**Background**

We sell radio-control parts online to people who build model aircraft, boats, small cars and hobby robots. We need a mini metal-gear servo: a small actuator that turns its output to the angle set by a command pulse. It travels by parcel post. Stripped gears, shafts that jam and servos that don't fit the model come back to us as returns.

**Goals**

- Stall torque of 2.2 kg cm (0.216 N m) at 6 V, and 0.07 N m held for minutes at a time.
- 60 degrees in 0.11 s at 6 V, unloaded.
- 120 degrees of travel for pulses of 900 to 2100 µs. Forcing the output past that must not damage the position sensing.
- No more than 1.5 degrees of free play at the output.
- The owner can open it with hand tools to clean and grease it, without the gears falling out, and can't close it wrongly.
- It survives a 1 m drop in its bag.

**Constraints**

- 100,000 a year, at a factory cost of 6 US dollars or less.
- At most 22 g with its lead.
- Body for a 31 × 14 mm cut-out, held by two M2 screws in 4.7 mm rubber bushes, 36.6 mm apart.
- At most 21 mm deep below the mounting face, and 16 mm above it to the end of the output.
- Output: the standard 25-tooth servo spline, 5.9 mm across, with an M3 thread for the horn's screw. A horn is supplied.
- Supply of 4.8 to 6 V from the receiver, at most 1 A.
- At least 150 mm of lead, with the standard three-way servo plug at 2.54 mm pitch.
- Splashes and dust, but no immersion.

# The design

**Torque and speed leave a narrow window**

A common motor that suits the 14 mm cut-out is the flat-sided N10, 12 × 10 × 12 mm. At 6 V it runs free at 23,000 rpm and stalls at 1.25 mN m and 0.9 A. I allow 4 % loss in the drive bridge and 75 % efficiency over the gears. The torque then needs at least 0.216 / (0.00125 × 0.96 × 0.75) = 240:1. The speed, 91 rpm at the output, allows at most 23,000 / 91 = 253:1.

A worm would save gears. At about 40 % efficiency, though, it needs 450:1, and 60 degrees would take 0.2 s. Spur gears it is. Three meshes would need about 6.2:1 each, so an 8-tooth pinion of module 0.3 would drive a 50-tooth wheel, 15 mm across, in a case that is 11.7 mm wide inside. Four meshes of 8:36, 9:36, 9:36 and 8:27 give 243:1, and no wheel is over 11.3 mm.

**Folding four meshes into the cut-out**

In a row, the axes would span 27.1 mm. With the output wheel's radius that is 32.7 mm, before half the motor is added. So the train folds back on itself: gears 1 and 3 turn on one pin in the middle, and gear 2 on a second pin. Output and motor are then 13.6 mm apart.

The motor stands upright below the gears, and all axes are parallel. The second pin falls only 0.15 mm from the motor's axis, so it stands in a moulded bridge over the motor pinion.

**Teeth for 40 N**

At stall the last mesh carries 0.216 N m / 5.4 mm = 40 N. Over a 3 mm face at module 0.4, even a kind form factor of 0.3 gives 40 / (3 × 0.4 × 0.3) = 111 MPa at the tooth root. That would break acetal, while half-hard free-cutting brass yields at about 300 MPa and hard phosphor bronze higher. Fatigue under repeated stalls is still to be tested. Module 0.3 would raise the stress by a third, so only the three faster meshes use it.

Wheels are free-cutting brass and idle pinions phosphor bronze, all turned from bar and hobbed. Hardened steel pinions would wear longer, but the cost aim decides against them. Each idle pinion is hobbed from end to end and pressed into its wheel. In one piece, the hob would run into the wheel's face.

The idle gears turn greased on hardened pins of 1.5 and 1.2 mm, with 0.015 mm of play. The moulds hold each axis within a zone of 0.1 mm, so every mesh gets 0.05 mm between its teeth.

**An output held at both ends**

At stall, a pushrod in the horn's outer hole pulls with 0.216 / 0.0164 = 13 N, 7.6 mm above the upper bearing's middle. A single 2.5 mm wide bearing would let the wheel tip. The shaft therefore continues down as a 2.5 mm stem into a second bearing, 12.5 mm below. Wheels 1 and 3 pass it with under 0.2 mm to spare, so it can't be much thicker.

With the tooth force added, the upper bearing takes up to 54 N and the lower one up to 18 N, depending on the horn's direction. In the inner hole, at 7.4 mm, the rod pulls with 29 N, and they take up to 80 and 28 N. The lower bearing's worst stall is one against the output's end stop, whose 62 N act between the bearings: about 55 N above and 33 N below. The upper is a 6 × 10 × 2.5 mm ball bearing and the lower an oiled sintered bush; the cost aim allows one ball bearing.

The spline's pitch is 0.74 mm, finer than the gears' hobs cut. The shaft is therefore made from drawn 25-tooth brass rod, keyed through the wheel by two flats, pressed and riveted. Pushing on a horn lowers the wheel 0.15 mm onto a pillar of the deck, so the sensor takes hardly any thrust.

**Stopping before the sensor does**

A potentiometer under the deck reads the output itself, so gear play doesn't falsify the reading. It costs less than a magnetic encoder. It turns through 220 degrees. A 1.5 mm steel pin in the output wheel runs in a track and stops at 90 degrees each way, beyond the 60 that the controller uses. Stall puts 0.216 / 0.0035 = 62 N on the end of the track, a pressure of 62 / (1.5 × 1.7) = about 24 MPa. I estimate up to 43 MPa in the wall behind it, still to be tested.

**A plastic case to save weight**

A die-cast aluminium case would be stiffer. The plastic one weighs about 6 g by estimate; in aluminium it would weigh twice that, and the servo well over 22 g. So three mouldings of PA6-GF30 with walls of about 0.9 mm form the case, which also suits the volume.

The middle part seats the motor, potentiometer, bush and pins. The top cover carries the mounting ears, the ball bearing and the pins' upper ends. Four 1.4 × 22 mm screws pass from the bottom cover through the middle and cut 6.8 mm into the top. Snap hooks could spring open in a drop. Lapped lips help to keep splashes out of the seams.

The horn is moulded in the same nylon. A polyester label lies in a recess on top.

**Board and lead**

The 12.4 × 11.2 mm board sits under the potentiometer and beside the motor. The potentiometer's legs are soldered into it, two posts carry it and a foam pad holds it down. After 2 s of stall the controller cuts the drive back to about a third.

Two wires run to the motor and three 22 AWG cores leave through a rubber grommet. All are soldered; there is no plug inside, which saves cost and room.

**Assembly and opening**

1. The bush, the motor with its pinion, and the soldered unit of potentiometer, board and lead go in from below. The motor wires are soldered at the open rim and the grommet slides into its notch.
2. Gear 1 slides under the bridge and both pins are pressed in. Gears 2 and 3 follow, then the output, midway between its stops with the potentiometer centred.
3. The top cover, bottom cover, screws and label finish it.

The top cover is a slip fit on the pins and the output, so that it can lift off and leave the gears standing. Output, gear 3 and gear 2 then lift out in that order; gear 1 needs its pin drawn. If the bottom cover is turned round, its posts meet two ribs and it stays 3 mm open.

**Check against the brief**

- Stall torque: 0.219 N m calculated against 0.216. The margin rests on the assumed efficiency: to be tested.
- Lasting 0.07 N m: about 0.6 W of heat in the motor; to be tested.
- Speed: 0.106 s before gear drag and the run-up from rest, which have only 0.004 s left; to be tested. If it fails, a quicker motor is needed.
- Travel: met, 120 degrees. The stops at 90 degrees each way are there to protect the sensor; their strength, at stall torque and under harder forcing, is to be tested.
- Free play: the tooth gaps alone give about 0.75 degrees. With play on the pins I estimate 1.25. Two axes 0.1 mm too far apart add 0.07 / 5.4 = 0.013 rad, or 0.75 degrees, at the last mesh: 2.0, a miss. The moulds must hold the axes in a tighter zone, to be worked out with the tooth gap and then tested; their cores will need correcting.
- Opening and closing: the gears stay in place if the servo stands upright when the top cover comes off, which the instructions must say. That the cover comes off freely isn't shown: it has 0.01 mm of slip, but the axes have zones of 0.1 mm. Slip and zone must be matched before release. Closing is met, as a wrongly turned bottom cover or output holds the case open. With the sensor's shaft turned past 90 degrees while the output is out, a flat end and a slit on centre would let the output fit half a turn wrong. Both therefore lie 0.3 mm off centre. Half a turn puts them 0.6 mm apart, past the slit's 0.3 mm bevel, so the flat end lands on the sensor's shaft and holds the top cover 1.8 mm open. That takes a special potentiometer, and a press fixture that sets the output's shaft the right way round in its wheel, since the two flats fit either way. The screws cut their own threads in plastic, which won't stand endless reopening.
- Drop: to be tested. The rims round the screw heads are only 0.4 mm thick.
- Volume: met by the choice of processes; moulding, bar turning and hobbing all suit 100,000 a year.
- Cost: not costed, so the 6 dollars isn't shown; suppliers' prices must be added up before release. Moulded case, brass gears, a single ball bearing, potentiometer and soldered wires serve it.
- Mass: a likely miss. The solid pieces come to about 20 g, and the lead's cores add about 2 g. That uses up the 22 g, with nothing left for the board's components, solder and grease, so the metal parts must be lightened.
- Cut-out: met by the body, 30.4 × 13.5 mm. The grommet stands out 3.2 mm, so the servo goes in tilted, lead first; thick plates are to be tested.
- Mounting holes: met, 4.7 mm at 36.6 mm.
- Depth and height: met, 18.7 and 14.4 mm against 21 and 16.
- Spline, thread, plug and supplied horn: met, with 25 teeth on 5.9 mm, M3, and three ways at 2.54 mm. Lead: met, about 180 mm against 150.
- Supply: 4.8 to 6 V is met, since the controller has its own 3.3 V regulator. The motor draws 0.9 A at stall. Reversing at full speed can draw nearly 2 × 0.9 = 1.8 A for an instant, a miss. The controller must first brake the motor through the bridge, off the supply; the time lost is to be tested.
- Splashes and dust: to be tested. There is no gasket, and only grease seals the shaft.

Other points stay open. Two axes at the worst edges of their zones would close a mesh by 2 × 0.1 × tan 20° = 0.07 mm, more than its gap, and could jam it. The tighter zone must rule this out too, and the first mouldings must be checked for free running. Brass flanks will bed in under repeated stalls; the free play this adds has to be measured. With no clutch, a crash goes straight into the last mesh, whose strength against such a blow must be worked out before release. Without pulses the servo goes limp.

Not yet in the model that follows:

- A tighter zone for the axes, with the top cover's slip matched to it: this holds up its release.
- Lighter metal parts: so does this.
- Braking before a reversal: this must be in before the first sale. The bridge is switched a diagonal at a time; if the controller's program can't switch its transistors singly, which is to be checked, the board must change too.

design.py (build123d, millimetres) builds the pieces and their assembly, and ends with product, the parts list, where each made piece names the folder of its shop programs. Its other words: bodies: what moves as one, the first standing still; joins: how the copies of a body hold; joints: a tree, each at 0 in the pose drawn; couples: gears, screws, belts and cables; cables: drawn only; order: each copy with the way it comes from, and how far; show: about six seconds of the product at work; set: formed after fitting; beside: lies by the product; yearly: how many are made in a year; spec: the ratings, loads, sizes and flows of such a product; drives: what moves each axis; tools: tool points with their payload; tolerances: datums, sizes and fits that matter, by piece. Part 1 of 2:

FILE: design.py
"""Mini metal-gear servo, 17 g class: 4.8 to 6 V, 2.2 kg cm, 25-tooth spline."""
import math
from collections import namedtuple

from build123d import *


# ---- Case. Its three parts share one origin, the middle of the base; names in _Z are heights above it.
LENGTH, WIDTH, HEIGHT = 30.4, 13.5, 29.5
CORNER_R, EDGE_R, DRAFT = 0.6, 0.2, 0.5
LOW_SEAM_Z, SEAM_Z, SHOULDER_Z, SEAM_BREAK = 1.8, 16.2, 26.4, 0.1
WALL, RIB, LIP_H, LIP_PLAY = 0.9, 0.8, 0.7, 0.05  # the lapped seams keep out splashes only
DECK_Z, CEILING_Z = 14.9, 25.5  # undersides of the gear deck and of the shoulder
EAR_SPAN, EAR_Z, EAR_T = 41.3, 18.7, 2
EAR_PITCH, EAR_HOLE, EAR_SLOT = 36.6, 4.7, 3  # for M2 screws in rubber mounting bushes
EJECTOR_PITCH, EJECTOR_D, EJECTOR_DEPTH = (34.2, 8.6), 2, 0.1  # the ejector pins' marks under the ears
GATE_X, GATE_WELL_D, GATE_WELL_DEPTH, GATE_D = 6.4, 2, 0.3, 0.8  # the gate's stub lies in a dimple of the base
SCREW_D, SCREW_L, SCREW_HEAD_D, SCREW_HEAD_H, SCREW_INSET = 1.4, 22, 2.4, 0.9, 1.7
SCREW_HOLE, SCREW_PILOT, SCREW_SEAT_Z, SCREW_BOSS_R = 1.6, 1.15, 1, 1.25  # the screws cut 6.8 mm into the top cover
SCREWS = [(i * (LENGTH / 2 - SCREW_INSET), j * (WIDTH / 2 - SCREW_INSET)) for i in (-1, 1) for j in (-1, 1)]

# ---- Top of the case: tower, sloping plinth and neck, hump, label pad
OUTPUT_X = -8.5
CROWN_D, CROWN_HOLE, RING_D, RING_Z = 10.7, 6.2, 12.4, 29
PLINTH_D, PLINTH_LOW_Z, NECK_ANGLE, NECK_W = 13.2, 26.7, 52, 5.1
RIDGE_X, RIDGE_Z, SADDLE_X, SADDLE_Z = -0.4, 28.55, 1, 28.05
HUMP_X, HUMP_Y, HUMP_D, HUMP_Z = 4.6, -1.4, 10.2, 27.7  # the hump lies off the centre line
PAD_Z, RECESS_DEPTH = 28.5, 0.3
# Shield outlines: near x, far x, near width, far width, near and far corner radius
PAD_FOOT = (3.6, 13.8, 13.2, 9.9, 0.9, 1.5)
PAD_TOP = (3.75, 12.8, 13, 9.6, 0.8, 1.3)
PAD_RECESS = (4.2, 11.1, 12, 9.5, 0.5, 0.8)
PAD_CORE = (4.6, 12.1, 11.2, 8, 0.4, 0.6)
LABEL_X, LABEL = 7.9, (5, 9, 0.1)

# ---- Gear train: 8:36, 9:36, 9:36 and 8:27 give 243 to 1, so 23000 rpm become 95 rpm, or 0.11 s for 60 degrees
Gear = namedtuple("Gear", "module teeth shift z face")
FINE = 0.3
COARSE = 0.4  # the last mesh carries 40 N at stall
PRESSURE_ANGLE, SHIFT = 20, 0.4
BACKLASH, PINION_THINNING = 0.05, 0.008  # in each mesh, room for the scatter of the moulded centres; the pinion's share of it
SEAT_POSITION = 0.1  # the zone in which the moulds hold the seat of each axis
MOTOR_PINION = Gear(FINE, 8, SHIFT, 16.2, 1.5)
WHEELS = {1: Gear(FINE, 36, -SHIFT, 16.7, 0.8), 2: Gear(FINE, 36, -SHIFT, 19.7, 0.8), 3: Gear(FINE, 36, -SHIFT, 21, 1.5)}
PINIONS = {1: Gear(FINE, 9, SHIFT, 16.6, 4.2), 2: Gear(FINE, 9, SHIFT, 19.6, 4), 3: Gear(COARSE, 8, SHIFT, 20.9, 5.1)}
OUTPUT_WHEEL = Gear(COARSE, 27, -SHIFT, 22.9, 3)
SEATS, SEAT_PRESS = {1: 3, 2: 3, 3: 3.6}, 0.045  # the wheels' reamed bores, and what the pinions' shortened teeth bite into them
RELIEF, RELIEF_PAST = 0.05, 1  # a pinion's bore is this much wider under its wheel and this far past it, so the press can't pinch the pin
FOOT_D, FEET = 2.2, {3: 0.2}  # pinion 3 stands on a plain foot: its teeth end inside its wheel, out of reach of wheel 2
END_PLAY, RUNNING_GAP = 0.1, 0.2  # the gears on each pin float by three times END_PLAY
BAY_GAP = 0.15  # round the output wheel's teeth, at the narrow end of its bay in the top cover
LEAD_IN, FINE_LEAD_IN = 0.3, 0.1  # the fine one where walls are under 1
BEARING_PRESS, PIN_PRESS = 0.03, 0.012  # the moulded seats of ball bearing and bush, and of the gear pins in the deck, are this much smaller
SLIP = 0.01  # the cover slips onto the pins, and its bearing onto the output's journal: it lifts off and leaves the gears in place


def centres(a, b):
    return a.module * (a.teeth + b.teeth) / 2


def tip_d(gear):
    return gear.module * (gear.teeth + 2 + 2 * gear.shift)


def thinning(gear):
    """What comes off a gear's teeth for backlash: the wheels give most of it, since the pinions' tips are narrow."""
    return PINION_THINNING if gear.shift > 0 else BACKLASH - PINION_THINNING


CENTRE_X = OUTPUT_X + centres(PINIONS[3], OUTPUT_WHEEL)
FAR_X = CENTRE_X + centres(PINIONS[1], WHEELS[2])
MOTOR_X = CENTRE_X + centres(MOTOR_PINION, WHEELS[1])
Pin = namedtuple("Pin", "d length z")
CENTRE_BORE, FAR_BORE, PIN_PLAY = 1.5, 1.2, 0.015  # reamed H7, greased, on pins ground f7
BORES = {1: CENTRE_BORE, 2: FAR_BORE, 3: CENTRE_BORE}
CENTRE_PIN, FAR_PIN, STOP_PIN = Pin(CENTRE_BORE - PIN_PLAY, 12, 15.3), Pin(FAR_BORE - PIN_PLAY, 8, 18.4), Pin(1.5, 4, 20.8)
PIN_HEADROOM, GROOVED_D = 0.25, 1.6  # over the gear pins in their sockets; across the stop pin's ridges
STOP_RADIUS, STOP_ANGLE, TRACK_GAP = 3.5, 90, 0.25  # the stop pin runs in a track, whose ends lie this far to each side
STOP_WALL, BUTTRESS_L = 2.2, 7.4  # the wall that holds the track's ends, and the ribs that brace it along the sides
THRUST_PLAY = 0.15  # the output's end play, between its ball bearing and the pillar under its wheel
BRIDGE_D, BRIDGE_ROOF_Z, GEAR_1_SHIFT = 5.8, 18, 0.3  # gear 1 slides this far under the bridge's nose

# ---- Output: Futaba 25T spline, with an M3 thread for the horn's screw
SPLINE_TEETH, SPLINE_D, SPLINE_ROOT_D, SPLINE_LAND = 25, 5.9, 5.2, 0.14
SPLINE_Z, SPLINE_L, SPLINE_END_D, SPLINE_CHAMFER = 28.8, 4.3, 5.25, 35  # the chamfer's angle to the axis
THREAD_D, THREAD_PITCH, THREAD_DEPTH, TAP_DRILL, TAP_DRILL_DEPTH, THREAD_MOUTH = 3, 0.5, 5, 2.5, 6, 3.3
BEARING_BORE, BEARING_D, BEARING_W, BEARING_Z, COLLAR_D = 6, 10, 2.5, 26.1, 6.8  # MR106
PILOT_D, PILOT_L, PILOT_DEPTH = 4.6, 2.4, 2.9  # under the bearing it is a slip fit, so that the journal doesn't swell
KEY_D, KEY_FLATS, KEY_PRESS = 3.8, 2.8, 0.03  # two flats carry the torque, pressed into the wheel's body
RIVET_LIP, RIVET_WELL_D, RIVET_WELL_DEPTH = 0.2, 4.3, 0.3  # the key's end is spread in a well, clear of the thrust face
# The shaft's stem passes wheels 1 and 3 and runs in an oiled bush in the deck, 12.5 below the ball bearing
STEM_BORE, STEM_PLAY, STEM_ROOT_R = 2.5, 0.03, 0.15
BUSH_D, BUSH_L, BUSH_Z = 4, 1.5, 14.1
TANG_T, TANG_Z, TANG_L = 1.2, 11.9, 2.3  # the stem's flat end turns the potentiometer
TANG_OFFSET = 0.3  # off the axis, like the potentiometer's slit, so that they join one way only

# ---- Motor, potentiometer and board
MOTOR_D, MOTOR_FLATS, MOTOR_L, MOTOR_SHAFT = 12, 10, 12, 1  # size N10
KNURL_D = 1.08  # over the knurl on the end of the motor's shaft, which bites into the pinion's drilled bore; drawn smooth
MOTOR_BOSS_D, MOTOR_BOSS_H, MOTOR_TAB_X = 4, 0.6, 4.4
POT_Z, POT_W, POT_H, POT_CORNER, POT_BUSH, POT_BUSH_H, POT_SHAFT = 13.3, 8.5, 4, 1.2, 4.6, 0.7, 3.4
POT_GRIP, POT_HEADROOM = 0.03, 0.5  # the slit acetal shaft pinches the tang, and stays clear of its tip and shoulders
POT_LEG, POT_LEG_PITCH = (0.25, 0.5), 2  # the legs are soldered straight into the board
SEAT_PLAY, PILOT_PLAY = 0.1, 0.02  # a side round the glued motor and potentiometer; across their pilots
MOTOR_RIB_PITCH, POT_RIB_PITCH = 4.4, 3.6
INSULATOR = (6.5, 8, 2)  # foam, squeezed by a third on the board's two chips: it holds the board on its posts
BOARD_X, BOARD_Z, BOARD, BOARD_NOTCH = -7.9, 6.2, (12.4, 11.2, 0.8), 2.5
POST_X, POST_L, LEDGE_PITCH, BOARD_LAND = -10.1, 2, 6, 0.6  # posts and ledges meet the board's edges where these are free of parts
LEAD_PADS = {"signal": (-2.2, -1.7), "plus": (-2.2, 0), "ground": (-2.2, 1.7)}
POT_PADS = {"low": (4.9, -POT_LEG_PITCH), "wiper": (4.9, 0), "high": (4.9, POT_LEG_PITCH)}
MOTOR_PADS = {"a": (4.5, 4), "b": (4.5, -4)}
LEAD_HOLE, LEG_HOLE, WIRE_HOLE = 0.9, 0.8, 0.6

# ---- Lead, grommet and plug
CORE_D, LEAD_Z, MOTOR_WIRE_D = 1.2, 3, 0.7
GROMMET_COLLAR, GROMMET_NECK, GROMMET_TIP = (5.5, 3.4), (4.9, 2.6), (4.6, 2.1)
NOTCH = (4.7, 2.4)  # squeezes the rubber round the lead by 15 %, which seals and grips it
COLLAR_L, NOSE_L, FLANGE_L = 1.2, 2, 0.8
PLUG, PLUG_PITCH, CONTACT, CONTACT_X = (14, 7.9, 2.6), 2.54, (11.5, 1.6, 1.6), 1.5  # JR-type servo plug
# The lead lies coiled on edge behind the case: (straight run, radius of the right turn after it, its angle)
COIL = [(0.1, 5, 90), (11, 8, 90), (16, 7.75, 180), (16, 7.1, 180), (16, 6.45, 180), (16, 4.85, 180), (2, 0, 0)]

# ---- Horn, which comes loose with the servo; its origin is the underside of its hub
HORN_HOLES, HORN_HOLE_D, HORN_TIP_R, HORN_ROOT_W = (7.4, 10.4, 13.4, 16.4), 1.5, 1.9, 8.6
HORN_HUB_D, HORN_ARM_Z, HORN_ARM_T, HORN_SOCKET = 8.6, 3.9, 2.5, 3.3
HORN_RING_D, HORN_RING_H, HORN_MOAT_D, HORN_WELL_D, HORN_WELL_Z = 7.4, 0.7, 9.2, 6, 5.2
HORN_PLAY, HORN_GRIP, HORN_GRIP_EVERY = 0.02, 0.02, 5  # every fifth rib of the socket is tight on the spline, so a thumb pushes it on
HORN_SCREW = (THREAD_D, 6, 5.6, 2.4)  # ISO 7045 M3 x 6 with a locking patch; 4 mm of it engage
HORN_AT, HORN_ANGLE, HORN_SCREW_AT = (46, -7), 45, (46, 6)

UP, DOWN = (0, 0, 1), (0, 0, -1)
ON_BASE = (Align.CENTER, Align.CENTER, Align.MIN)
HANGING = (Align.CENTER, Align.CENTER, Align.MAX)


def level(z):
    return Plane.XY.offset(z)


def polar(radius, degrees):
    return radius * math.cos(math.radians(degrees)), radius * math.sin(math.radians(degrees))


def edges_at(part, z):
    return part.edges().filter_by(lambda e: abs(e.bounding_box().min.Z - z) < 1e-3 and abs(e.bounding_box().max.Z - z) < 1e-3)


def drafted(outline, height, angle=DRAFT):
    """A sketch drawn out along z, up or down, with its sides leaning in by the draft."""
    with BuildPart(mode=Mode.PRIVATE) as body:
        for face in outline.faces():
            base = Plane(face.center(), z_dir=(0, 0, math.copysign(1, height)))
            prism = Solid.extrude(face, (0, 0, height))
            add(prism.draft([side for side in prism.faces() if side.bounding_box().size.Z > 0.01], base, angle))
    return body.part


def teeth(gear):
    """The outline of an involute gear, with a tooth on +x."""
    alpha, pitch_r = math.radians(PRESSURE_ANGLE), gear.module * gear.teeth / 2
    base_r, root_r = pitch_r * math.cos(alpha), pitch_r - gear.module * (1.25 - gear.shift)
    tip_r, foot_r = tip_d(gear) / 2, max(base_r, root_r)
    thickness = gear.module * (math.pi / 2 + 2 * gear.shift * math.tan(alpha)) - thinning(gear)

    def half(r):
        roll = math.acos(min(base_r / r, 1))
        return math.degrees(thickness / (2 * pitch_r) + math.tan(alpha) - alpha - math.tan(roll) + roll)

    radii, step = [foot_r, 0.55 * foot_r + 0.45 * tip_r, tip_r], 360 / gear.teeth
    with BuildSketch(mode=Mode.PRIVATE) as outline:
        with BuildLine():
            for at in (k * step for k in range(gear.teeth)):
                for side in (-1, 1):
                    ThreePointArc(*[polar(r, at + side * half(r)) for r in radii])
                    if foot_r > root_r:
                        Line(polar(root_r, at + side * half(foot_r)), polar(foot_r, at + side * half(foot_r)))
                ThreePointArc(*[polar(tip_r, at + k * half(tip_r)) for k in (-1, 0, 1)])
                ThreePointArc(*[polar(root_r, at + a) for a in (half(foot_r), step / 2, step - half(foot_r))])
        make_face()
    return outline.sketch


def serration(plays=(0,)):
    """The corners of the spline's section: straight flanks between narrow lands. The plays are added to the diameters of its grooves in turn."""
    step, land = 360 / SPLINE_TEETH, math.degrees(SPLINE_LAND / SPLINE_D)
    groove = [(SPLINE_D, land), (SPLINE_ROOT_D, (step - land) / 2), (SPLINE_ROOT_D, (step + land) / 2), (SPLINE_D, step - land)]
    return [polar((across + plays[k % len(plays)]) / 2, k * step + angle) for k in range(SPLINE_TEETH) for across, angle in groove]


def room(wall, boss_r):
    """The inside of a case part, between its walls and the corner bosses, which reach this far round their screws."""
    side = 2 * (SCREW_INSET + boss_r)
    with BuildSketch(mode=Mode.PRIVATE) as inside:
        Rectangle(LENGTH - 2 * wall, WIDTH - 2 * wall)
        with GridLocations(LENGTH, WIDTH, 2, 2):
            RectangleRounded(side, side, boss_r, mode=Mode.SUBTRACT)
    return inside.sketch


def shield(near_x, far_x, near_w, far_w, near_r, far_r):
    """The label pad's outline: straight toward the tower, with bowed sides and a bowed far end."""
    side_bow, end_bow = 0.03 * (far_x - near_x), 0.25
    with BuildSketch(mode=Mode.PRIVATE) as outline:
        with BuildLine():
            Line((near_x, -near_w / 2), (near_x, near_w / 2))
            SagittaArc((near_x, near_w / 2), (far_x, far_w / 2), side_bow)
            SagittaArc((far_x, far_w / 2), (far_x, -far_w / 2), end_bow)
            SagittaArc((far_x, -far_w / 2), (near_x, -near_w / 2), side_bow)
        make_face()
        fillet(outline.vertices().group_by(Axis.X)[-1], far_r)
        fillet(outline.vertices().group_by(Axis.X)[0], near_r)
    return outline.sketch


def plinth():
    """The tower's foot and its neck: one slope up to a ridge, then a hollow step down toward the pad."""
    start, end_x, foot_z = Vector(polar(PLINTH_D / 2, NECK_ANGLE)) + (OUTPUT_X, 0), PAD_RECESS[0], CEILING_Z
    with BuildPart(mode=Mode.PRIVATE) as body:
        with BuildSketch(level(foot_z), mode=Mode.PRIVATE) as plan:
            with BuildLine():
                ThreePointArc(start, (OUTPUT_X - PLINTH_D / 2, 0), (start.X, -start.Y))
                flank = TangentArc(start, (end_x, NECK_W / 2), tangent=polar(1, NECK_ANGLE - 90))
                mirror(flank, Plane.XZ)
                Line((end_x, NECK_W / 2), (end_x, -NECK_W / 2))
            make_face()
        add(drafted(plan.sketch, HEIGHT - foot_z, 2 * DRAFT))
        with BuildSketch(Plane.XZ):
            with BuildLine():
                Polyline((SADDLE_X, SADDLE_Z), (LENGTH / 2, SADDLE_Z), (LENGTH / 2, foot_z), (-LENGTH / 2, foot_z), (-LENGTH / 2, PLINTH_LOW_Z), (RIDGE_X, RIDGE_Z))
                TangentArc((SADDLE_X, SADDLE_Z), (RIDGE_X, RIDGE_Z), tangent=(-1, 0))
            make_face()
        extrude(amount=WIDTH, both=True, mode=Mode.INTERSECT)
        rim = [e for e in body.edges() if e.bounding_box().min.Z > SHOULDER_Z and e.bounding_box().size.X > 0.1]
        fillet(rim, 0.12)
    return body.part


def make_top_cover():
    with BuildPart() as cover:
        with BuildSketch(level(EAR_Z)):
            RectangleRounded(LENGTH, WIDTH, CORNER_R)
        extrude(amount=SHOULDER_Z - EAR_Z, taper=DRAFT)
        fillet(edges_at(cover, SHOULDER_Z), EDGE_R)
        with BuildSketch(level(EAR_Z)):
            RectangleRounded(LENGTH, WIDTH, CORNER_R)
        extrude(amount=SEAM_Z - EAR_Z, taper=DRAFT)

        # Ears, with a cove at their roots
        with BuildPart() as ears:
            with BuildSketch(level(EAR_Z)):
                RectangleRounded(EAR_SPAN, WIDTH, CORNER_R - EDGE_R)
            extrude(amount=EAR_T, taper=DRAFT)
            fillet(edges_at(ears, EAR_Z + EAR_T), EDGE_R)
            with BuildSketch(level(EAR_Z)):
                with GridLocations(EAR_PITCH, 0, 2, 1):
                    Circle(EAR_HOLE / 2)
                with GridLocations(EAR_SPAN, 0, 2, 1):
                    Rectangle(EAR_HOLE, EAR_SLOT)
            extrude(amount=EAR_T, mode=Mode.SUBTRACT)
            with Locations((0, 0, EAR_Z)), GridLocations(*EJECTOR_PITCH, 2, 2):
                Cylinder(EJECTOR_D / 2, EJECTOR_DEPTH, align=ON_BASE, mode=Mode.SUBTRACT)
        with BuildSketch(Plane.XZ):
            with GridLocations(LENGTH, 0, 2, 1), Locations((0, EAR_Z + EAR_T)):
                Rectangle(0.6, 0.7)
            with GridLocations(LENGTH + 0.6, 0, 2, 1), Locations((0, EAR_Z + EAR_T + 0.37)):
                Circle(0.375, mode=Mode.SUBTRACT)
        extrude(amount=WIDTH / 2 - CORNER_R, both=True)

        # Tower, hump and label pad
        add(plinth())
        with BuildSketch(Plane.XZ) as tower:
            with Locations((OUTPUT_X, CEILING_Z)):
                Trapezoid(RING_D / 2, RING_Z - CEILING_Z, 90, 88, align=Align.MIN)
                Trapezoid(CROWN_D / 2, HEIGHT - CEILING_Z, 90, 88, align=Align.MIN)
            fillet(tower.vertices().group_by(Axis.X)[-2], 0.3)
            fillet(tower.vertices().group_by(Axis.Y)[-1].sort_by(Axis.X)[-1], EDGE_R)
        revolve(axis=Axis((OUTPUT_X, 0, 0), (0, 0, 1)))
        with BuildPart() as hump:
            with Locations((HUMP_X, HUMP_Y, CEILING_Z)):
                Cone(HUMP_D / 2 + 0.05, HUMP_D / 2 - 0.05, HUMP_Z - CEILING_Z, align=ON_BASE)
            fillet(edges_at(hump, HUMP_Z), 0.3)
        with BuildPart() as pad:
            for z, outline in ((SHOULDER_Z - EDGE_R, PAD_FOOT), (PAD_Z, PAD_TOP)):
                with BuildSketch(level(z)):
                    add(shield(*outline))
            loft(ruled=True)
            fillet(pad.faces().sort_by(Axis.Z)[-1].edges(), 0.15)
        with BuildSketch(level(PAD_Z)):
            add(shield(*PAD_RECESS))
        extrude(amount=-RECESS_DEPTH, mode=Mode.SUBTRACT)

        # Gear room, cored up under tower, neck, hump and pad
        add(drafted(level(SEAM_Z) * room(WALL - LIP_PLAY, SCREW_BOSS_R), CEILING_Z - SEAM_Z), mode=Mode.SUBTRACT)
        with BuildSketch(level(CEILING_Z)):
            with Locations((CENTRE_X, 0)):
                Rectangle(2 * (CENTRE_X - OUTPUT_X), tip_d(PINIONS[3]) + 2 * RUNNING_GAP)
        extrude(amount=BEARING_Z - CEILING_Z, mode=Mode.SUBTRACT)
        with Locations((HUMP_X, HUMP_Y, CEILING_Z)):
            Cylinder(HUMP_D / 2 - WALL, HUMP_Z - WALL - CEILING_Z, align=ON_BASE, mode=Mode.SUBTRACT)
        pad_ceiling = PAD_Z - RECESS_DEPTH - WALL
        with BuildSketch(level(CEILING_Z)):
            add(shield(*PAD_CORE))
        extrude(amount=pad_ceiling - CEILING_Z, mode=Mode.SUBTRACT)

        # The output wheel's bay is drafted from the seam up to the bearing, past the end wall and two screw bosses
        bay_r, bay_h = tip_d(OUTPUT_WHEEL) / 2 + BAY_GAP, BEARING_Z - SEAM_Z
        with Locations((OUTPUT_X, 0, SEAM_Z)):
            Cone(bay_r + bay_h * math.tan(math.radians(DRAFT)), bay_r, bay_h, align=ON_BASE, mode=Mode.SUBTRACT)

        # Bearing seat, relieved over the inner ring
        seat_r = (BEARING_D - BEARING_PRESS) / 2
        with Locations((OUTPUT_X, 0, BEARING_Z)):
            Cylinder(seat_r, BEARING_W, align=ON_BASE, mode=Mode.SUBTRACT)
            Cone(seat_r + LEAD_IN / 2, seat_r, LEAD_IN, align=ON_BASE, mode=Mode.SUBTRACT)
            Cylinder(BEARING_D / 2 - 0.6, BEARING_W + 0.1, align=ON_BASE, mode=Mode.SUBTRACT)
            Cylinder(CROWN_HOLE / 2, HEIGHT - BEARING_Z, align=ON_BASE, mode=Mode.SUBTRACT)

        # Sockets for the gear pins and pilot holes for the screws
        boss_z = PINIONS[2].z + PINIONS[2].face + 2 * END_PLAY
        with Locations((FAR_X, 0, boss_z)):
            Cone(FAR_PIN.d / 2 + RIB, FAR_PIN.d / 2 + WALL, pad_ceiling - boss_z, align=ON_BASE)
        for x, pin, mouth_z in ((CENTRE_X, CENTRE_PIN, BEARING_Z), (FAR_X, FAR_PIN, boss_z)):
            with Locations((x, 0, mouth_z)):
                Cylinder((pin.d + SLIP) / 2, pin.z + pin.length + PIN_HEADROOM - mouth_z, align=ON_BASE, mode=Mode.SUBTRACT)
                Cone((pin.d + SLIP) / 2 + LEAD_IN, (pin.d + SLIP) / 2, LEAD_IN, align=ON_BASE, mode=Mode.SUBTRACT)
        with Locations(*[(x, y, SEAM_Z) for x, y in SCREWS]):
            Cylinder(SCREW_PILOT / 2, SCREW_SEAT_Z + SCREW_L + 0.8 - SEAM_Z, align=ON_BASE, mode=Mode.SUBTRACT)
            Cone(SCREW_HOLE / 2, SCREW_PILOT / 2, 0.4, align=ON_BASE, mode=Mode.SUBTRACT)
    return cover.part


def pillar():
    """Stands on the deck round the output's stem, open toward the gears. Its ring takes the push of fitting a horn; its braced cross wall stops the stop pin."""
    top, side_y = OUTPUT_WHEEL.z - THRUST_PLAY, WIDTH / 2 - WALL - END_PLAY
    track_w, floor_z, gap_r = STOP_PIN.d + 2 * TRACK_GAP, STOP_PIN.z - TRACK_GAP, STEM_BORE / 2 + LEAD_IN
    ring_r, sweep = STOP_RADIUS - track_w / 2, STOP_ANGLE - math.degrees(TRACK_GAP / STOP_RADIUS)
    with BuildPart(mode=Mode.PRIVATE) as body:
        with BuildSketch(level(SEAM_Z), mode=Mode.PRIVATE) as plan:
            Circle(ring_r + END_PLAY)
            Rectangle(STOP_WALL, 2 * side_y, align=(Align.MIN, Align.CENTER))
            Rectangle(STOP_RADIUS + STOP_PIN.d / 2, WALL, align=(Align.MAX, Align.CENTER))
            with Locations((STOP_PIN.d / 2, 0)), GridLocations(0, 2 * side_y - WALL, 1, 2):
                Rectangle(BUTTRESS_L, WALL)
            with Locations((gap_r, 0)):
                SlotOverall(4 * gap_r, 2 * gap_r, mode=Mode.SUBTRACT)
            with Locations((CENTRE_X - OUTPUT_X - GEAR_1_SHIFT, 0)):
                Circle(tip_d(WHEELS[1]) / 2 + END_PLAY, mode=Mode.SUBTRACT)
        add(drafted(plan.sketch, top - SEAM_Z))
        with BuildSketch(level(floor_z)):
            with BuildLine(mode=Mode.PRIVATE):
                way = CenterArc((0, 0), STOP_RADIUS, 180 - sweep, 2 * sweep)
            SlotArc(way, track_w)
        extrude(amount=top - floor_z, mode=Mode.SUBTRACT)
        with BuildSketch(level(top)):
            Circle(WIDTH)
            Circle(ring_r + RUNNING_GAP, mode=Mode.SUBTRACT)
        extrude(amount=-RUNNING_GAP, mode=Mode.SUBTRACT)
    return body.part


def make_middle_case():
    with BuildPart() as case:
        with BuildSketch(level(LOW_SEAM_Z)):
            RectangleRounded(LENGTH, WIDTH, CORNER_R)
        extrude(amount=SEAM_Z - LOW_SEAM_Z, taper=DRAFT)
        chamfer(edges_at(case, SEAM_Z), SEAM_BREAK)
        add(drafted(level(LOW_SEAM_Z) * room(WALL, SCREW_HOLE / 2 + RIB), DECK_Z - LOW_SEAM_Z), mode=Mode.SUBTRACT)

        # Ribs that key the motor and the potentiometer, bevelled where these enter
        rib_y, cradle_z, pocket_z = WIDTH / 2 - WALL / 2, DECK_Z - MOTOR_L / 2, POT_Z - POT_H

        def side_ribs(x, pitch, inner_y, end_z):
            with BuildSketch(level(DECK_Z), mode=Mode.PRIVATE) as ribs:
                with Locations((x, 0)), GridLocations(pitch, rib_y + inner_y, 2 if pitch else 1, 2):
                    Rectangle(WALL, rib_y - inner_y)
            return extrude(ribs.sketch, amount=end_z - DECK_Z, taper=DRAFT, mode=Mode.PRIVATE)

        with BuildSketch(level(DECK_Z)):
            with Locations((MOTOR_X, 0)), GridLocations(MOTOR_D + 2 * SEAT_PLAY + WALL, 0, 2, 1):
                Rectangle(WALL, 2 * rib_y)
        extrude(amount=cradle_z - DECK_Z, taper=DRAFT)
        add(side_ribs(MOTOR_X, MOTOR_RIB_PITCH, MOTOR_FLATS / 2 + SEAT_PLAY, cradle_z))
        add(side_ribs(OUTPUT_X, POT_RIB_PITCH, POT_W / 2 + SEAT_PLAY, pocket_z))
        for x, z, length, width in ((MOTOR_X, cradle_z, MOTOR_D, MOTOR_FLATS), (OUTPUT_X, pocket_z, POT_W - 2 * POT_CORNER, POT_W)):
            with BuildSketch(level(z)), Locations((x, 0)):
                Rectangle(length + 2 * (SEAT_PLAY + LEAD_IN), width + 2 * (SEAT_PLAY + LEAD_IN))
            extrude(amount=2 * LEAD_IN, taper=30, mode=Mode.SUBTRACT)

        # Ledges keep the board from lifting. The far ribs meet the posts of a bottom cover that is the wrong way round, and hold it 3 off
        land_y = BOARD[1] / 2 - BOARD_LAND
        add(side_ribs(OUTPUT_X + (LEDGE_PITCH - POT_RIB_PITCH) / 2, LEDGE_PITCH, land_y, BOARD_Z + BOARD[2] + RUNNING_GAP))
        add(side_ribs(-POST_X, 0, land_y - LEAD_IN, DECK_Z - MOTOR_L + LEAD_IN))

        # Lips that locate the top cover, cut away beside the first wheel
        lip_x, lip_y = LENGTH / 2 - WALL - RIB / 2, WIDTH / 2 - WALL - RIB / 2
        corner = 2 * (SCREW_INSET + SCREW_BOSS_R + LIP_PLAY)
        with BuildSketch(level(SEAM_Z)):
            with GridLocations(0, 2 * lip_y, 1, 2):
                Rectangle(LENGTH - corner, RIB)
            with GridLocations(2 * lip_x, 0, 2, 1):
                Rectangle(RIB, WIDTH - corner)
            with Locations((CENTRE_X, 0)):
                Rectangle(0.6 * tip_d(WHEELS[1]), WIDTH, mode=Mode.SUBTRACT)
        extrude(amount=LIP_H, taper=3)

        # One boss seats the output's bush against a shoulder and centres the potentiometer
        with Locations((OUTPUT_X, 0, POT_Z)):
            Cone(POT_BUSH / 2 + WALL, POT_BUSH / 2 + WALL + 0.05, DECK_Z - POT_Z, align=ON_BASE)
            Cylinder((POT_BUSH + PILOT_PLAY) / 2, BUSH_Z - POT_Z, align=ON_BASE, mode=Mode.SUBTRACT)
            Cone((POT_BUSH + PILOT_PLAY + LEAD_IN) / 2, (POT_BUSH + PILOT_PLAY) / 2, LEAD_IN, align=ON_BASE, mode=Mode.SUBTRACT)
        with Locations((OUTPUT_X, 0, BUSH_Z)):
            Cylinder((BUSH_D - BEARING_PRESS) / 2, BUSH_L, align=ON_BASE, mode=Mode.SUBTRACT)
            Cone(BUSH_D / 2 + FINE_LEAD_IN, (BUSH_D - BEARING_PRESS) / 2, 2 * FINE_LEAD_IN, align=ON_BASE, mode=Mode.SUBTRACT)
            Cylinder((STEM_BORE + LEAD_IN) / 2, SEAM_Z - BUSH_Z, align=ON_BASE, mode=Mode.SUBTRACT)
        with Locations((OUTPUT_X, 0)):
            add(pillar())

        # Boss for the centre pin, and a bridge over the motor pinion for the far pin
        boss_top, bridge_top, pilot_r = PINIONS[1].z - END_PLAY, PINIONS[2].z - END_PLAY, (MOTOR_BOSS_D + PILOT_PLAY) / 2
        with Locations((CENTRE_X, 0, SEAM_Z)):
            Cylinder(CENTRE_PIN.d / 2 + WALL, boss_top - SEAM_Z, align=ON_BASE)
        with BuildSketch(level(SEAM_Z), mode=Mode.PRIVATE) as bridge:
            with Locations((MOTOR_X, 0)):
                Circle(BRIDGE_D / 2)
            with Locations((CENTRE_X, 0)):
                Circle(tip_d(WHEELS[1]) / 2 + 0.25, mode=Mode.SUBTRACT)
            with Locations((FAR_X, 0)):
                Circle(FAR_PIN.d / 2 + RIB)
        add(drafted(bridge.sketch, bridge_top - SEAM_Z))
        with Locations((MOTOR_X, 0, DECK_Z)):
            Cylinder(pilot_r, SEAM_Z - DECK_Z, align=ON_BASE, mode=Mode.SUBTRACT)
            Cone(pilot_r + 2 * FINE_LEAD_IN, pilot_r, 2 * FINE_LEAD_IN, align=ON_BASE, mode=Mode.SUBTRACT)
        with Locations((MOTOR_X, 0, SEAM_Z)):
            Cone(pilot_r, MOTOR_BOSS_D / 2 - 0.15, BRIDGE_ROOF_Z - SEAM_Z, align=ON_BASE, mode=Mode.SUBTRACT)
        for x, pin, mouth_z in ((CENTRE_X, CENTRE_PIN, boss_top), (FAR_X, FAR_PIN, bridge_top)):
            with Locations((x, 0, mouth_z)):
                CounterSinkHole((pin.d - PIN_PRESS) / 2, pin.d / 2 + FINE_LEAD_IN, mouth_z - pin.z, 60)

        with Locations(*[(x, y, LOW_SEAM_Z) for x, y in SCREWS]):
            Cone(SCREW_HOLE / 2 + 0.09, SCREW_HOLE / 2 - 0.04, SEAM_Z - LOW_SEAM_Z, align=ON_BASE, mode=Mode.SUBTRACT)
        with Locations((-LENGTH / 2, 0, LEAD_Z)):
            Box(3 * WALL, *NOTCH, mode=Mode.SUBTRACT)
        with BuildSketch(Plane.YZ.offset(-LENGTH / 2)), Locations((0, LOW_SEAM_Z)):
            Trapezoid(NOTCH[0] + 2 * LEAD_IN, 2 * LEAD_IN, 60, align=(Align.CENTER, Align.MIN))
        extrude(amount=1.5 * WALL, mode=Mode.SUBTRACT)
    return case.part


def make_bottom_cover():
    recess_r, lip_in = SCREW_HEAD_D / 2 + 0.08, WALL + LIP_PLAY + RIB
    with BuildPart() as cover:
        with BuildSketch():
            RectangleRounded(LENGTH, WIDTH, CORNER_R)
        extrude(amount=LOW_SEAM_Z)
        fillet(edges_at(cover, 0), EDGE_R)
        chamfer(edges_at(cover, LOW_SEAM_Z), SEAM_BREAK)
        with Locations(*SCREWS):
            Cylinder(recess_r, SCREW_SEAT_Z, align=ON_BASE, mode=Mode.SUBTRACT)

        # Tray, with room for the grommet's flange
        with BuildSketch(level(WALL)):
            add(room(lip_in, recess_r + RIB))
            with Locations((-LENGTH / 2 + WALL, 0)):
                Rectangle(2 * FLANGE_L, GROMMET_COLLAR[0] + 0.1, align=(Align.MIN, Align.CENTER))
        extrude(amount=LOW_SEAM_Z - WALL, mode=Mode.SUBTRACT)

        # Lips, cut away beside the motor; posts under the board; a pad behind the motor
        lip_y, corner = WIDTH / 2 - lip_in + RIB / 2, 2 * (SCREW_INSET + SCREW_HOLE / 2 + RIB + LIP_PLAY)
        with BuildSketch(level(LOW_SEAM_Z)):
            with GridLocations(0, 2 * lip_y, 1, 2):
                Rectangle(LENGTH - corner, RIB)
            with Locations((LENGTH / 2 - lip_in + RIB / 2, 0)):
                Rectangle(RIB, WIDTH - corner)
            with Locations((MOTOR_X, 0)):
                Rectangle(0.65 * MOTOR_D, WIDTH, mode=Mode.SUBTRACT)
        extrude(amount=LIP_H)
        with BuildSketch(level(LOW_SEAM_Z + LIP_H)):
            with Locations((POST_X, 0)), GridLocations(0, 2 * lip_y, 1, 2):
                Rectangle(POST_L, RIB)
        extrude(amount=BOARD_Z - LOW_SEAM_Z - LIP_H, taper=DRAFT)
        with BuildSketch(Plane.YZ.offset(POST_X)), Locations((0, BOARD_Z)), GridLocations(2 * lip_y + RIB, 0, 2, 1):
            RegularPolygon(LEAD_IN, 4)
        extrude(amount=POST_L, both=True, mode=Mode.SUBTRACT)
        with Locations(((MOTOR_X + GATE_X) / 2, 0, WALL)):
            Cylinder(MOTOR_BOSS_D / 2, DECK_Z - MOTOR_L - MOTOR_BOSS_H - 3 * END_PLAY - WALL, align=ON_BASE)
        with Locations((GATE_X, 0, 0)):
            Cone(GATE_WELL_D / 2, GATE_WELL_D / 2 - GATE_WELL_DEPTH, GATE_WELL_DEPTH, align=ON_BASE, mode=Mode.SUBTRACT)
            Cylinder(GATE_D / 2, GATE_WELL_DEPTH, align=ON_BASE)
        with Locations(*[(x, y, LOW_SEAM_Z) for x, y in SCREWS]):
            Hole(SCREW_HOLE / 2)
    return cover.part


def wheel(n):
    with BuildPart() as part:
        with BuildSketch():
            add(teeth(WHEELS[n]))
        extrude(amount=WHEELS[n].face)
        with Locations((0, 0, WHEELS[n].face)):
            CounterSinkHole(SEATS[n] / 2, SEATS[n] / 2 + FINE_LEAD_IN, counter_sink_angle=90)
    return part.part


def seat_length(n):
    return WHEELS[n].z + WHEELS[n].face - PINIONS[n].z


def pinion(n):
    """The teeth are turned down at the lower end, and pressed into the wheel up to their shoulder. Only the bore above the wheel runs on the pin."""
    gear, seat_r, foot = PINIONS[n], (SEATS[n] + SEAT_PRESS) / 2, FEET.get(n, 0)
    with BuildPart() as part:
        with BuildSketch():
            add(teeth(gear))
        extrude(amount=gear.face)
        with BuildSketch(Plane.XZ):
            Polygon((seat_r - FINE_LEAD_IN, foot), (tip_d(gear), foot), (tip_d(gear), seat_length(n)), (seat_r, seat_length(n)), (seat_r, foot + FINE_LEAD_IN), align=None)
            if foot:
                with Locations((FOOT_D / 2, 0)):
                    Rectangle(tip_d(gear), foot, align=Align.MIN)
        revolve(axis=Axis.Z, mode=Mode.SUBTRACT)
        Hole(BORES[n] / 2)
        with Locations(Plane.YX):
            CounterSinkHole((BORES[n] + RELIEF) / 2, BORES[n] / 2 + FINE_LEAD_IN, seat_length(n) + RELIEF_PAST, 90)
        with Locations((0, 0, gear.face)):
            CounterSinkHole(BORES[n] / 2, BORES[n] / 2 + FINE_LEAD_IN, counter_sink_angle=90)
    return part.part


def make_wheel_1():
    return wheel(1)


def make_wheel_2():
    return wheel(2)


def make_wheel_3():
    return wheel(3)


def make_pinion_1():
    return pinion(1)


def make_pinion_2():
    return pinion(2)


def make_pinion_3():
    return pinion(3)


def make_motor_pinion():
    """A flat ram presses it on until the ram meets the end of the motor's shaft."""
    with BuildPart() as part:
        with BuildSketch():
            add(teeth(MOTOR_PINION))
        extrude(amount=MOTOR_PINION.face)
        with Locations(Plane.YX):
            CounterSinkHole(MOTOR_SHAFT / 2, MOTOR_SHAFT / 2 + FINE_LEAD_IN, counter_sink_angle=90)
    return part.part


def key(more=0):
    """The section that keys the output wheel to its shaft; more is added to both its sizes."""
    with BuildSketch(mode=Mode.PRIVATE) as section:
        Circle((KEY_D + more) / 2)
        Rectangle(KEY_FLATS + more, 2 * KEY_D, mode=Mode.INTERSECT)
    return section.sketch


def make_output_wheel():
    """Its origin is its underside; its hub is the journal for the ball bearing."""
    collar_top, top = BEARING_Z - OUTPUT_WHEEL.z, SPLINE_Z - OUTPUT_WHEEL.z
    with BuildPart() as gear:
        with BuildSketch():
            add(teeth(OUTPUT_WHEEL))
        extrude(amount=OUTPUT_WHEEL.face)
        Cylinder(COLLAR_D / 2, collar_top, align=ON_BASE)
        Cylinder((BEARING_BORE - SLIP) / 2, top, align=ON_BASE)
        chamfer(edges_at(gear, top), 2 * FINE_LEAD_IN)
        with Locations((0, 0, top)):
            CounterSinkHole(PILOT_D / 2, PILOT_D / 2 + FINE_LEAD_IN, PILOT_DEPTH, 90)
        with Locations((0, 0, top - PILOT_DEPTH)):
            Cone(KEY_FLATS / 2 - 0.1, PILOT_D / 2, 0.35, align=HANGING, mode=Mode.SUBTRACT)
        extrude(key(), amount=top, mode=Mode.SUBTRACT)
        Cylinder(RIVET_WELL_D / 2, RIVET_WELL_DEPTH, align=ON_BASE, mode=Mode.SUBTRACT)
        with Locations((-STOP_RADIUS, 0, 0)):
            Cylinder(STOP_PIN.d / 2, STOP_PIN.z + STOP_PIN.length - OUTPUT_WHEEL.z, align=ON_BASE, mode=Mode.SUBTRACT)
            Cone(STOP_PIN.d / 2 + FINE_LEAD_IN, STOP_PIN.d / 2, FINE_LEAD_IN, align=ON_BASE, mode=Mode.SUBTRACT)
    return gear.part


def make_output_spline(riveted=True):
    """The output shaft: spline, pilot, key, stem and tang. Its origin is the shoulder that bears on the wheel's hub."""
    well, tip = OUTPUT_WHEEL.z + RIVET_WELL_DEPTH - SPLINE_Z, TANG_Z - SPLINE_Z
    key_end = well - (RIVET_LIP if riveted else RIVET_WELL_DEPTH)
    with BuildPart() as shaft:
        with BuildSketch():
            Polygon(*serration(), align=None)
        extrude(amount=SPLINE_L)
        with Locations((0, 0, SPLINE_L)):
            Cone(SPLINE_END_D / 2 + SPLINE_L * math.tan(math.radians(SPLINE_CHAMFER)), SPLINE_END_D / 2, SPLINE_L, align=HANGING, mode=Mode.INTERSECT)
        Cylinder((PILOT_D - SLIP) / 2, PILOT_L, align=HANGING)
        chamfer(edges_at(shaft, -PILOT_L), FINE_LEAD_IN)
        extrude(key(KEY_PRESS), amount=key_end)
        if riveted:
            extrude(level(well) * key(2 * RIVET_LIP), amount=-RIVET_LIP)
        with BuildSketch(Plane.XZ) as stem:
            with Locations((0, key_end)):
                Rectangle((STEM_BORE - STEM_PLAY) / 2, key_end - tip, align=(Align.MIN, Align.MAX))
                Rectangle(KEY_FLATS / 2, RIVET_LIP, align=Align.MIN)
            fillet(stem.vertices().group_by(Axis.Y)[1].sort_by(Axis.X)[-2], STEM_ROOT_R)
            chamfer(stem.vertices().group_by(Axis.Y)[0].sort_by(Axis.X)[-1], LEAD_IN)
        revolve(axis=Axis.Z)
        with Locations((TANG_OFFSET, 0, tip)), GridLocations(TANG_T + STEM_BORE, 0, 2, 1):
            Box(STEM_BORE, STEM_BORE, TANG_L, align=ON_BASE, mode=Mode.SUBTRACT)
        with Locations((0, 0, SPLINE_L)):
            CounterSinkHole(THREAD_D / 2, THREAD_MOUTH / 2, THREAD_DEPTH, 90)
            Hole(TAP_DRILL / 2, TAP_DRILL_DEPTH)
    return shaft.part


def make_grommet():
    """Its origin is on the lead's axis, in the outer face of the case; the nose points to -x."""
    with BuildPart() as grommet:
        for x, size in ((-COLLAR_L - NOSE_L, GROMMET_TIP), (-COLLAR_L, GROMMET_COLLAR)):
            with BuildSketch(Plane.YZ.offset(x)):
                RectangleRounded(*size, 0.4)
        loft(ruled=True)
        for x, length in ((-COLLAR_L, COLLAR_L), (WALL + LIP_PLAY, FLANGE_L)):
            with BuildSketch(Plane.YZ.offset(x)):
                RectangleRounded(*GROMMET_COLLAR, 0.4)
            extrude(amount=length)
        with BuildSketch(Plane.YZ):
            Rectangle(*GROMMET_NECK)
        extrude(amount=WALL + LIP_PLAY)
        with BuildSketch(Plane.YZ):
            SlotOverall(3 * CORE_D, CORE_D)
        extrude(amount=COLLAR_L + NOSE_L, both=True, mode=Mode.SUBTRACT)
    return grommet.part


def make_horn():
    reach, top = HORN_HOLES[-1], HORN_ARM_Z + HORN_ARM_T
    with BuildPart() as horn:
        with BuildSketch(level(HORN_ARM_Z)) as arms:
            with PolarLocations(0, 4):
                Polygon((0, -HORN_ROOT_W / 2), (HORN_ROOT_W / 2, -HORN_ROOT_W / 2), (reach + HORN_TIP_R, -HORN_TIP_R + 0.3), (reach + HORN_TIP_R, HORN_TIP_R - 0.3), (HORN_ROOT_W / 2, HORN_ROOT_W / 2), (0, HORN_ROOT_W / 2), align=None)
            fillet(arms.vertices().filter_by(lambda v: math.hypot(v.X, v.Y) > reach), HORN_TIP_R - 0.1)
            fillet(arms.vertices().filter_by(lambda v: math.hypot(v.X, v.Y) < HORN_ROOT_W), 2)
        extrude(amount=HORN_ARM_T)
        fillet(edges_at(horn, top), EDGE_R)
        with BuildSketch(level(HORN_ARM_Z)):
            Circle(HORN_HUB_D / 2)
        extrude(amount=-HORN_ARM_Z, taper=1)
        with Locations((0, 0, top)):
            Hole(HORN_MOAT_D / 2, HORN_RING_H)
            Cylinder(HORN_RING_D / 2, 2 * HORN_RING_H)
            with PolarLocations(0, 4), Locations(*[(r, 0) for r in HORN_HOLES]):
                Hole(HORN_HOLE_D / 2)
        with Locations((0, 0, top + HORN_RING_H)):
            CounterBoreHole(THREAD_D / 2 + 0.1, HORN_WELL_D / 2, top + HORN_RING_H - HORN_WELL_Z)
        with BuildSketch():  # Futaba 25T socket
            Polygon(*serration([-HORN_GRIP] + [HORN_PLAY] * (HORN_GRIP_EVERY - 1)), align=None)
        extrude(amount=HORN_SOCKET, mode=Mode.SUBTRACT)
        Cone(SPLINE_D / 2 + 0.15, SPLINE_D / 2 - 0.45, 0.5, align=ON_BASE, mode=Mode.SUBTRACT)
    return horn.part


def make_label():
    with BuildPart() as label:
        with BuildSketch():
            RectangleRounded(*LABEL[:2], 0.2)
        extrude(amount=LABEL[2])
    return label.part


def make_insulator():
    with BuildPart() as pad:
        with BuildSketch():
            RectangleRounded(*INSULATOR[:2], 0.5)
        extrude(amount=INSULATOR[2])
    return pad.part


def make_board():
    with BuildPart() as board:
        with BuildSketch() as outline:
            Rectangle(*BOARD[:2])
            with Locations((-BOARD[0] / 2, 0)), GridLocations(0, BOARD[1], 1, 2):
                RectangleRounded(2 * BOARD_NOTCH, 2 * BOARD_NOTCH, SCREW_HOLE / 2 + RIB, mode=Mode.SUBTRACT)
            with Locations(*LEAD_PADS.values()):
                Circle(LEAD_HOLE / 2, mode=Mode.SUBTRACT)
            with Locations(*POT_PADS.values()):
                Circle(LEG_HOLE / 2, mode=Mode.SUBTRACT)
            with Locations(*MOTOR_PADS.values()):
                Circle(WIRE_HOLE / 2, mode=Mode.SUBTRACT)
        extrude(amount=BOARD[2])
    return board.part


# ---- Bought parts
def make_motor():
    """Its origin is the middle of the front face."""
    with BuildPart() as motor:
        with BuildSketch():
            Circle(MOTOR_D / 2)
            Rectangle(MOTOR_D, MOTOR_FLATS, mode=Mode.INTERSECT)
        extrude(amount=-MOTOR_L)
        chamfer(edges_at(motor, 0), 0.3)
        with Locations((0, 0, -MOTOR_L / 2)):
            Cylinder(MOTOR_BOSS_D / 2, MOTOR_L + 2 * MOTOR_BOSS_H)
        chamfer(edges_at(motor, MOTOR_BOSS_H), FINE_LEAD_IN)
        with Locations((0, 0, -MOTOR_L)), GridLocations(2 * MOTOR_TAB_X, 0, 2, 1):
            Box(1.2, 0.2, 1.1, align=HANGING)
        Hole(MOTOR_SHAFT / 2 + 0.015, MOTOR_L)
    return motor.part


def make_motor_shaft():
    with BuildPart() as shaft:
        with Locations((0, 0, END_PLAY - MOTOR_L)):
            Cylinder(MOTOR_SHAFT / 2, MOTOR_L - END_PLAY + MOTOR_PINION.z - DECK_Z, align=ON_BASE)
        with Locations((0, 0, MOTOR_PINION.z - DECK_Z)):
            Cylinder(KNURL_D / 2, MOTOR_PINION.face, align=ON_BASE)
        chamfer(shaft.edges().group_by(Axis.Z)[-1], 2 * FINE_LEAD_IN)
    return shaft.part

def make_potentiometer():
    """Its origin is the middle of the face that bears on the deck's boss. Three legs leave its side and turn down through the board."""
    leg_x, leg_t, root_z, end_z = BOARD_X + POT_PADS["wiper"][0] - OUTPUT_X, POT_LEG[0], 0.5 - POT_H, BOARD_Z - 0.6 - POT_Z
    with BuildPart() as pot:
        with BuildSketch() as body:
            Rectangle(POT_W, POT_W)
            chamfer(body.vertices(), POT_CORNER)
        extrude(amount=-POT_H)
        Cylinder(POT_BUSH / 2, POT_BUSH_H, align=ON_BASE)
        chamfer(edges_at(pot, POT_BUSH_H), FINE_LEAD_IN)
        with GridLocations(0, POT_LEG_PITCH, 1, 3):
            with Locations((0, 0, root_z)):
                Box(leg_x + leg_t / 2, POT_LEG[1], leg_t, align=(Align.MIN, Align.CENTER, Align.MIN))
            with Locations((leg_x, 0, root_z)):
                Box(*POT_LEG, root_z - end_z, align=HANGING)
        Hole(POT_SHAFT / 2 + 0.04, POT_H - 0.5)
    return pot.part


def make_potentiometer_shaft():
    """Short and slit across, off centre, with a bevel that leads the output's tang in."""
    top, floor, slit = TANG_Z + TANG_L - POT_HEADROOM - POT_Z, TANG_Z - POT_HEADROOM - POT_Z, TANG_T - POT_GRIP
    with BuildPart() as shaft:
        with Locations((0, 0, top)):
            Cylinder(POT_SHAFT / 2, top + POT_H - 0.5 - END_PLAY, align=HANGING)
        with BuildSketch(Plane.XZ), Locations((TANG_OFFSET, top)):
            Rectangle(slit, 2 * (top - floor))
            RegularPolygon(slit / 2 + LEAD_IN, 4)
        extrude(amount=POT_SHAFT, both=True, mode=Mode.SUBTRACT)
    return shaft.part


def ring(inner, outer, width=BEARING_W):
    with BuildPart() as part:
        Cylinder(outer / 2, width, align=ON_BASE)
        Hole(inner / 2)
        chamfer(part.edges().filter_by(GeomType.CIRCLE), 0.08)
    return part.part


def make_inner_ring():
    return ring(BEARING_BORE, 7.2)


def make_outer_ring():
    return ring(7.26, BEARING_D)


def make_bush():
    return ring(STEM_BORE, BUSH_D, BUSH_L)


def make_pin(pin):
    with BuildPart() as part:
        Cylinder(pin.d / 2, pin.length, align=ON_BASE)
        chamfer(part.edges().filter_by(GeomType.CIRCLE), pin.d / 10)
    return part.part


def make_stop_pin():
    """A grooved pin: the three grooves throw up ridges, which hold in a drilled hole."""
    with BuildPart() as part:
        add(make_pin(STOP_PIN))
        with Locations((0, 0, STOP_PIN.length / 2)), PolarLocations(GROOVED_D / 2 - 0.155, 3, 60):
            Cylinder(0.15, STOP_PIN.length - 0.6)
    return part.part


def make_screw(d, length, head_d, head_h):
    """A pan head with a cross recess."""
    with BuildPart() as screw:
        Cylinder(head_d / 2, head_h, align=ON_BASE)
        fillet(edges_at(screw, head_h), 0.55 * head_h)
        Cylinder(d / 2, length, align=HANGING)
        chamfer(edges_at(screw, -length), 0.15 * d)
        for plane in (Plane.XZ, Plane.YZ):
            with BuildSketch(plane):
                Polygon((-0.1 * d, 0.25 * head_h), (0.1 * d, 0.25 * head_h), (0.55 * d, head_h), (-0.55 * d, head_h), align=None)
            extrude(amount=0.12 * d, both=True, mode=Mode.SUBTRACT)
    return screw.part


def make_plug():
    """The lead enters at x = 0; the receiver's pins enter at the far end."""
    length, width, height = PLUG
    with BuildPart() as plug:
        Box(*PLUG, align=(Align.MIN, Align.CENTER, Align.CENTER))
        chamfer(plug.edges().filter_by(Axis.X).group_by(Axis.Z)[-1], 0.4)
        with GridLocations(0, PLUG_PITCH, 1, 3):
            Box(CONTACT_X + CONTACT[0], *CONTACT[1:], align=(Align.MIN, Align.CENTER, Align.CENTER), mode=Mode.SUBTRACT)
            with Locations((length, 0, 0)):
                Box(3, 0.9, 0.9, mode=Mode.SUBTRACT)
            with Locations((length - 4.5, 0, height / 2)):
                Box(2.5, CONTACT[1] - 0.2, height / 2, mode=Mode.SUBTRACT)
    return plug.part


def make_contact():
    with BuildPart() as contact:
        Box(*CONTACT, align=(Align.MIN, Align.CENTER, Align.CENTER))
        with Locations((CONTACT[0], 0, 0)):
            Box(12, 0.7, 0.7, mode=Mode.SUBTRACT)
    return contact.part


def toothed(x, gear, toward, gap=False):
    """Places a gear on its axis with a tooth, or a gap, toward its mate (0 is +x, 180 is -x)."""
    return Location((x, 0, gear.z), (0, 0, toward + gap * 180 / gear.teeth))


def coil():
    """Stations along the lead outside the grommet: (distance, x, y, heading)."""
    stations = [(0, -LENGTH / 2 - COLLAR_L - NOSE_L, 0, 180)]
    for run, radius, angle in COIL:
        steps = [(run / math.ceil(run / 6), 0)] * math.ceil(run / 6) + [(2 * radius * math.sin(math.radians(15)), 30)] * (angle // 30)
        for chord, turn in steps:
            far, x, y, heading = stations[-1]
            dx, dy = polar(chord, heading - turn / 2)
            stations.append((far + chord, x + dx, y + dy, heading - turn))
    return stations


def core(k, pad):
    """One core of the lead, from its pad to its contact: the ribbon turns on edge, and fans out before the plug."""
    ease = lambda t: (1 - math.cos(math.pi * min(max(t, 0), 1))) / 2
    stations, points = coil()[1:], []
    for far, x, y, heading in stations:
        twist, fan = ease(far / 19), ease(1 - (stations[-1][0] - far) / 17)
        across, up = polar(k * (CORE_D + fan * (PLUG_PITCH - CORE_D)), -90 * twist)
        dx, dy = polar(across, heading - 90)
        points.append(Vector(x + dx, y + dy, up + LEAD_Z + twist * (1.5 * CORE_D - LEAD_Z) + fan * (PLUG[1] / 2 - 1.5 * CORE_D)))
    way = [((BOARD_X + pad[0], pad[1], BOARD_Z), DOWN), ((-LENGTH / 2 + WALL + LIP_PLAY + FLANGE_L, k * CORE_D, LEAD_Z), (-1, 0, 0))]
    for i, (point, station) in enumerate(zip(points, stations)):
        before, after = points[max(i - 1, 0)], points[min(i + 1, len(points) - 1)]
        slope = ((point - before).normalized() + (after - point).normalized()).normalized() if 0 < i < len(points) - 1 else (*polar(1, station[3]), 0)
        way.append((point, slope))
    return way + [(points[-1] + (CONTACT_X, 0, 0), (1, 0, 0))]


def motor_wire(side, pad):
    """From a tab of the motor, along the floor and up to the board: the far tab's wire passes at +y, the near tab's at -y."""
    tab_x, z, pad_x, bend = MOTOR_X + side * MOTOR_TAB_X, DECK_Z - MOTOR_L - 0.65, BOARD_X + pad[0], 2.6
    far = [((tab_x - pad[1], pad[1], z), (-1, 0, 0)), ((pad_x + bend, pad[1], z), (-1, 0, 0)), ((pad_x, pad[1], z + bend), UP)]
    near = [((tab_x - 1.7, pad[1] + 1.1, z + 0.45), (-0.75, -0.5, 0.43))]
    return [((tab_x, side * 0.1, z), (0, side, 0)), *(far if side > 0 else near), ((pad_x, pad[1], BOARD_Z), UP)]


PLUG_PLACE = Location((*coil()[-1][1:3], PLUG[1] / 2), (90, 0, 0))
HORN_PLACE = Location((*HORN_AT, 0), (0, 0, HORN_ANGLE))

if __name__ == "__main__":
    case_screw, contact = make_screw(SCREW_D, SCREW_L, SCREW_HEAD_D, SCREW_HEAD_H), make_contact()
    assembly = Compound(children=[
        Location((0, 0, 0)) * make_middle_case(),  # Middle case-1
        Location((0, 0, 0)) * make_top_cover(),  # Top cover-1
        Location((0, 0, 0)) * make_bottom_cover(),  # Bottom cover-1
        *[Location((x, y, SCREW_SEAT_Z), (180, 0, 30)) * case_screw for x, y in SCREWS],  # Case screw
        Location((LABEL_X, 0, PAD_Z - RECESS_DEPTH)) * make_label(),  # Label-1
        Location((MOTOR_X, 0, DECK_Z)) * make_motor(),  # Motor-1
        Location((MOTOR_X, 0, DECK_Z)) * make_motor_shaft(),  # Motor shaft-1
        toothed(MOTOR_X, MOTOR_PINION, 180) * make_motor_pinion(),  # Motor pinion-1
        Location((CENTRE_X, 0, CENTRE_PIN.z)) * make_pin(CENTRE_PIN),  # Centre pin-1
        Location((FAR_X, 0, FAR_PIN.z)) * make_pin(FAR_PIN),  # Far pin-1
        toothed(CENTRE_X, WHEELS[1], 0, gap=True) * make_wheel_1(),  # First wheel-1
        toothed(CENTRE_X, PINIONS[1], 0) * make_pinion_1(),  # First pinion-1
        toothed(FAR_X, WHEELS[2], 180, gap=True) * make_wheel_2(),  # Second wheel-1
        toothed(FAR_X, PINIONS[2], 180) * make_pinion_2(),  # Second pinion-1
        toothed(CENTRE_X, WHEELS[3], 0, gap=True) * make_wheel_3(),  # Third wheel-1
        toothed(CENTRE_X, PINIONS[3], 180, gap=True) * make_pinion_3(),  # Third pinion-1
        toothed(OUTPUT_X, OUTPUT_WHEEL, 0) * make_output_wheel(),  # Output wheel-1
        Location((OUTPUT_X, 0, SPLINE_Z)) * make_output_spline(),  # Output spline-1
        Location((OUTPUT_X - STOP_RADIUS, 0, STOP_PIN.z)) * make_stop_pin(),  # Stop pin-1
        Location((OUTPUT_X, 0, BEARING_Z)) * make_inner_ring(),  # Bearing inner ring-1
        Location((OUTPUT_X, 0, BEARING_Z)) * make_outer_ring(),  # Bearing outer ring-1
        Location((OUTPUT_X, 0, BUSH_Z)) * make_bush(),  # Output bush-1
        Location((OUTPUT_X, 0, POT_Z)) * make_potentiometer(),  # Potentiometer-1
        Location((OUTPUT_X, 0, POT_Z)) * make_potentiometer_shaft(),  # Potentiometer shaft-1
        Location((OUTPUT_X + 0.5, 0, POT_Z - POT_H - INSULATOR[2])) * make_insulator(),  # Insulating pad-1
        Location((BOARD_X, 0, BOARD_Z)) * make_board(),  # Control board-1
        Location((-LENGTH / 2, 0, LEAD_Z)) * make_grommet(),  # Grommet-1
        PLUG_PLACE * make_plug(),  # Plug housing-1
        *[PLUG_PLACE * Location((CONTACT_X, k * PLUG_PITCH, 0)) * contact for k in (-1, 0, 1)],  # Plug contact
        HORN_PLACE * make_horn(),  # Horn-1
        Location((*HORN_SCREW_AT, HORN_SCREW[3]), (180, 0, 0)) * make_screw(*HORN_SCREW),  # Horn screw-1
    ])

CASE_PLASTIC = {"material": "PA6-GF30", "finish": "#232124 plastic"}
BRASS = {"material": "brass C360", "finish": "brass"}
BRONZE = {"material": "phosphor bronze", "finish": "bronze"}
MOTOR = "brushed DC motor N10, flat can 12 x 10 x 12, knurled shaft 1, 6 V 0.9 A, 23000 rpm, 1.25 mN m at stall"
POTENTIOMETER = "servo potentiometer 5 kohm linear, 220 degrees, shaft slit 0.3 off centre, legs for a board"
LEAD_PLUG = "JR servo plug, 3 ways at 2.54 mm, 3 A, crimped on its lead of 22 AWG"
BEARING = "ball bearing MR106 6 x 10 x 2.5"
STALL_TORQUE = 0.216  # N m at 6 V: the motor's 1.25 mN m, less 4 % lost in the bridge, through 243 to 1 at 75 % efficiency


def hinge(name, x, z, **more):
    return {"name": name, "type": "hinge", "on": "case", "moves": name, "at": [x, 0, z], "axis": UP, **more}


def put(*copies, way=UP, travel=15):
    return {"put": list(copies), "from": way, "travel": travel}


def group(name, *steps):
    return {"group": name, "steps": list(steps)}


def axis_seats(*seats):
    """The tolerances of a case part: each seat is (x, z) on its axis. The gear seam and the first two seats are the datums."""
    points = [[x, 0, z] for x, z in seats]
    return {"datums": [[0, (WIDTH - WALL) / 2, SEAM_Z], *points[:2]], "features": [{"at": at, "position": SEAT_POSITION} for at in points]}


def cable(d, colour, way):
    return {"d": d, "finish": f"{colour} plastic", "through": [["case", [round(v, 3) for v in point], [round(v, 3) for v in heading]] for point, heading in way]}


product = {
    "name": "Mini metal-gear servo",
    "yearly": 100000,
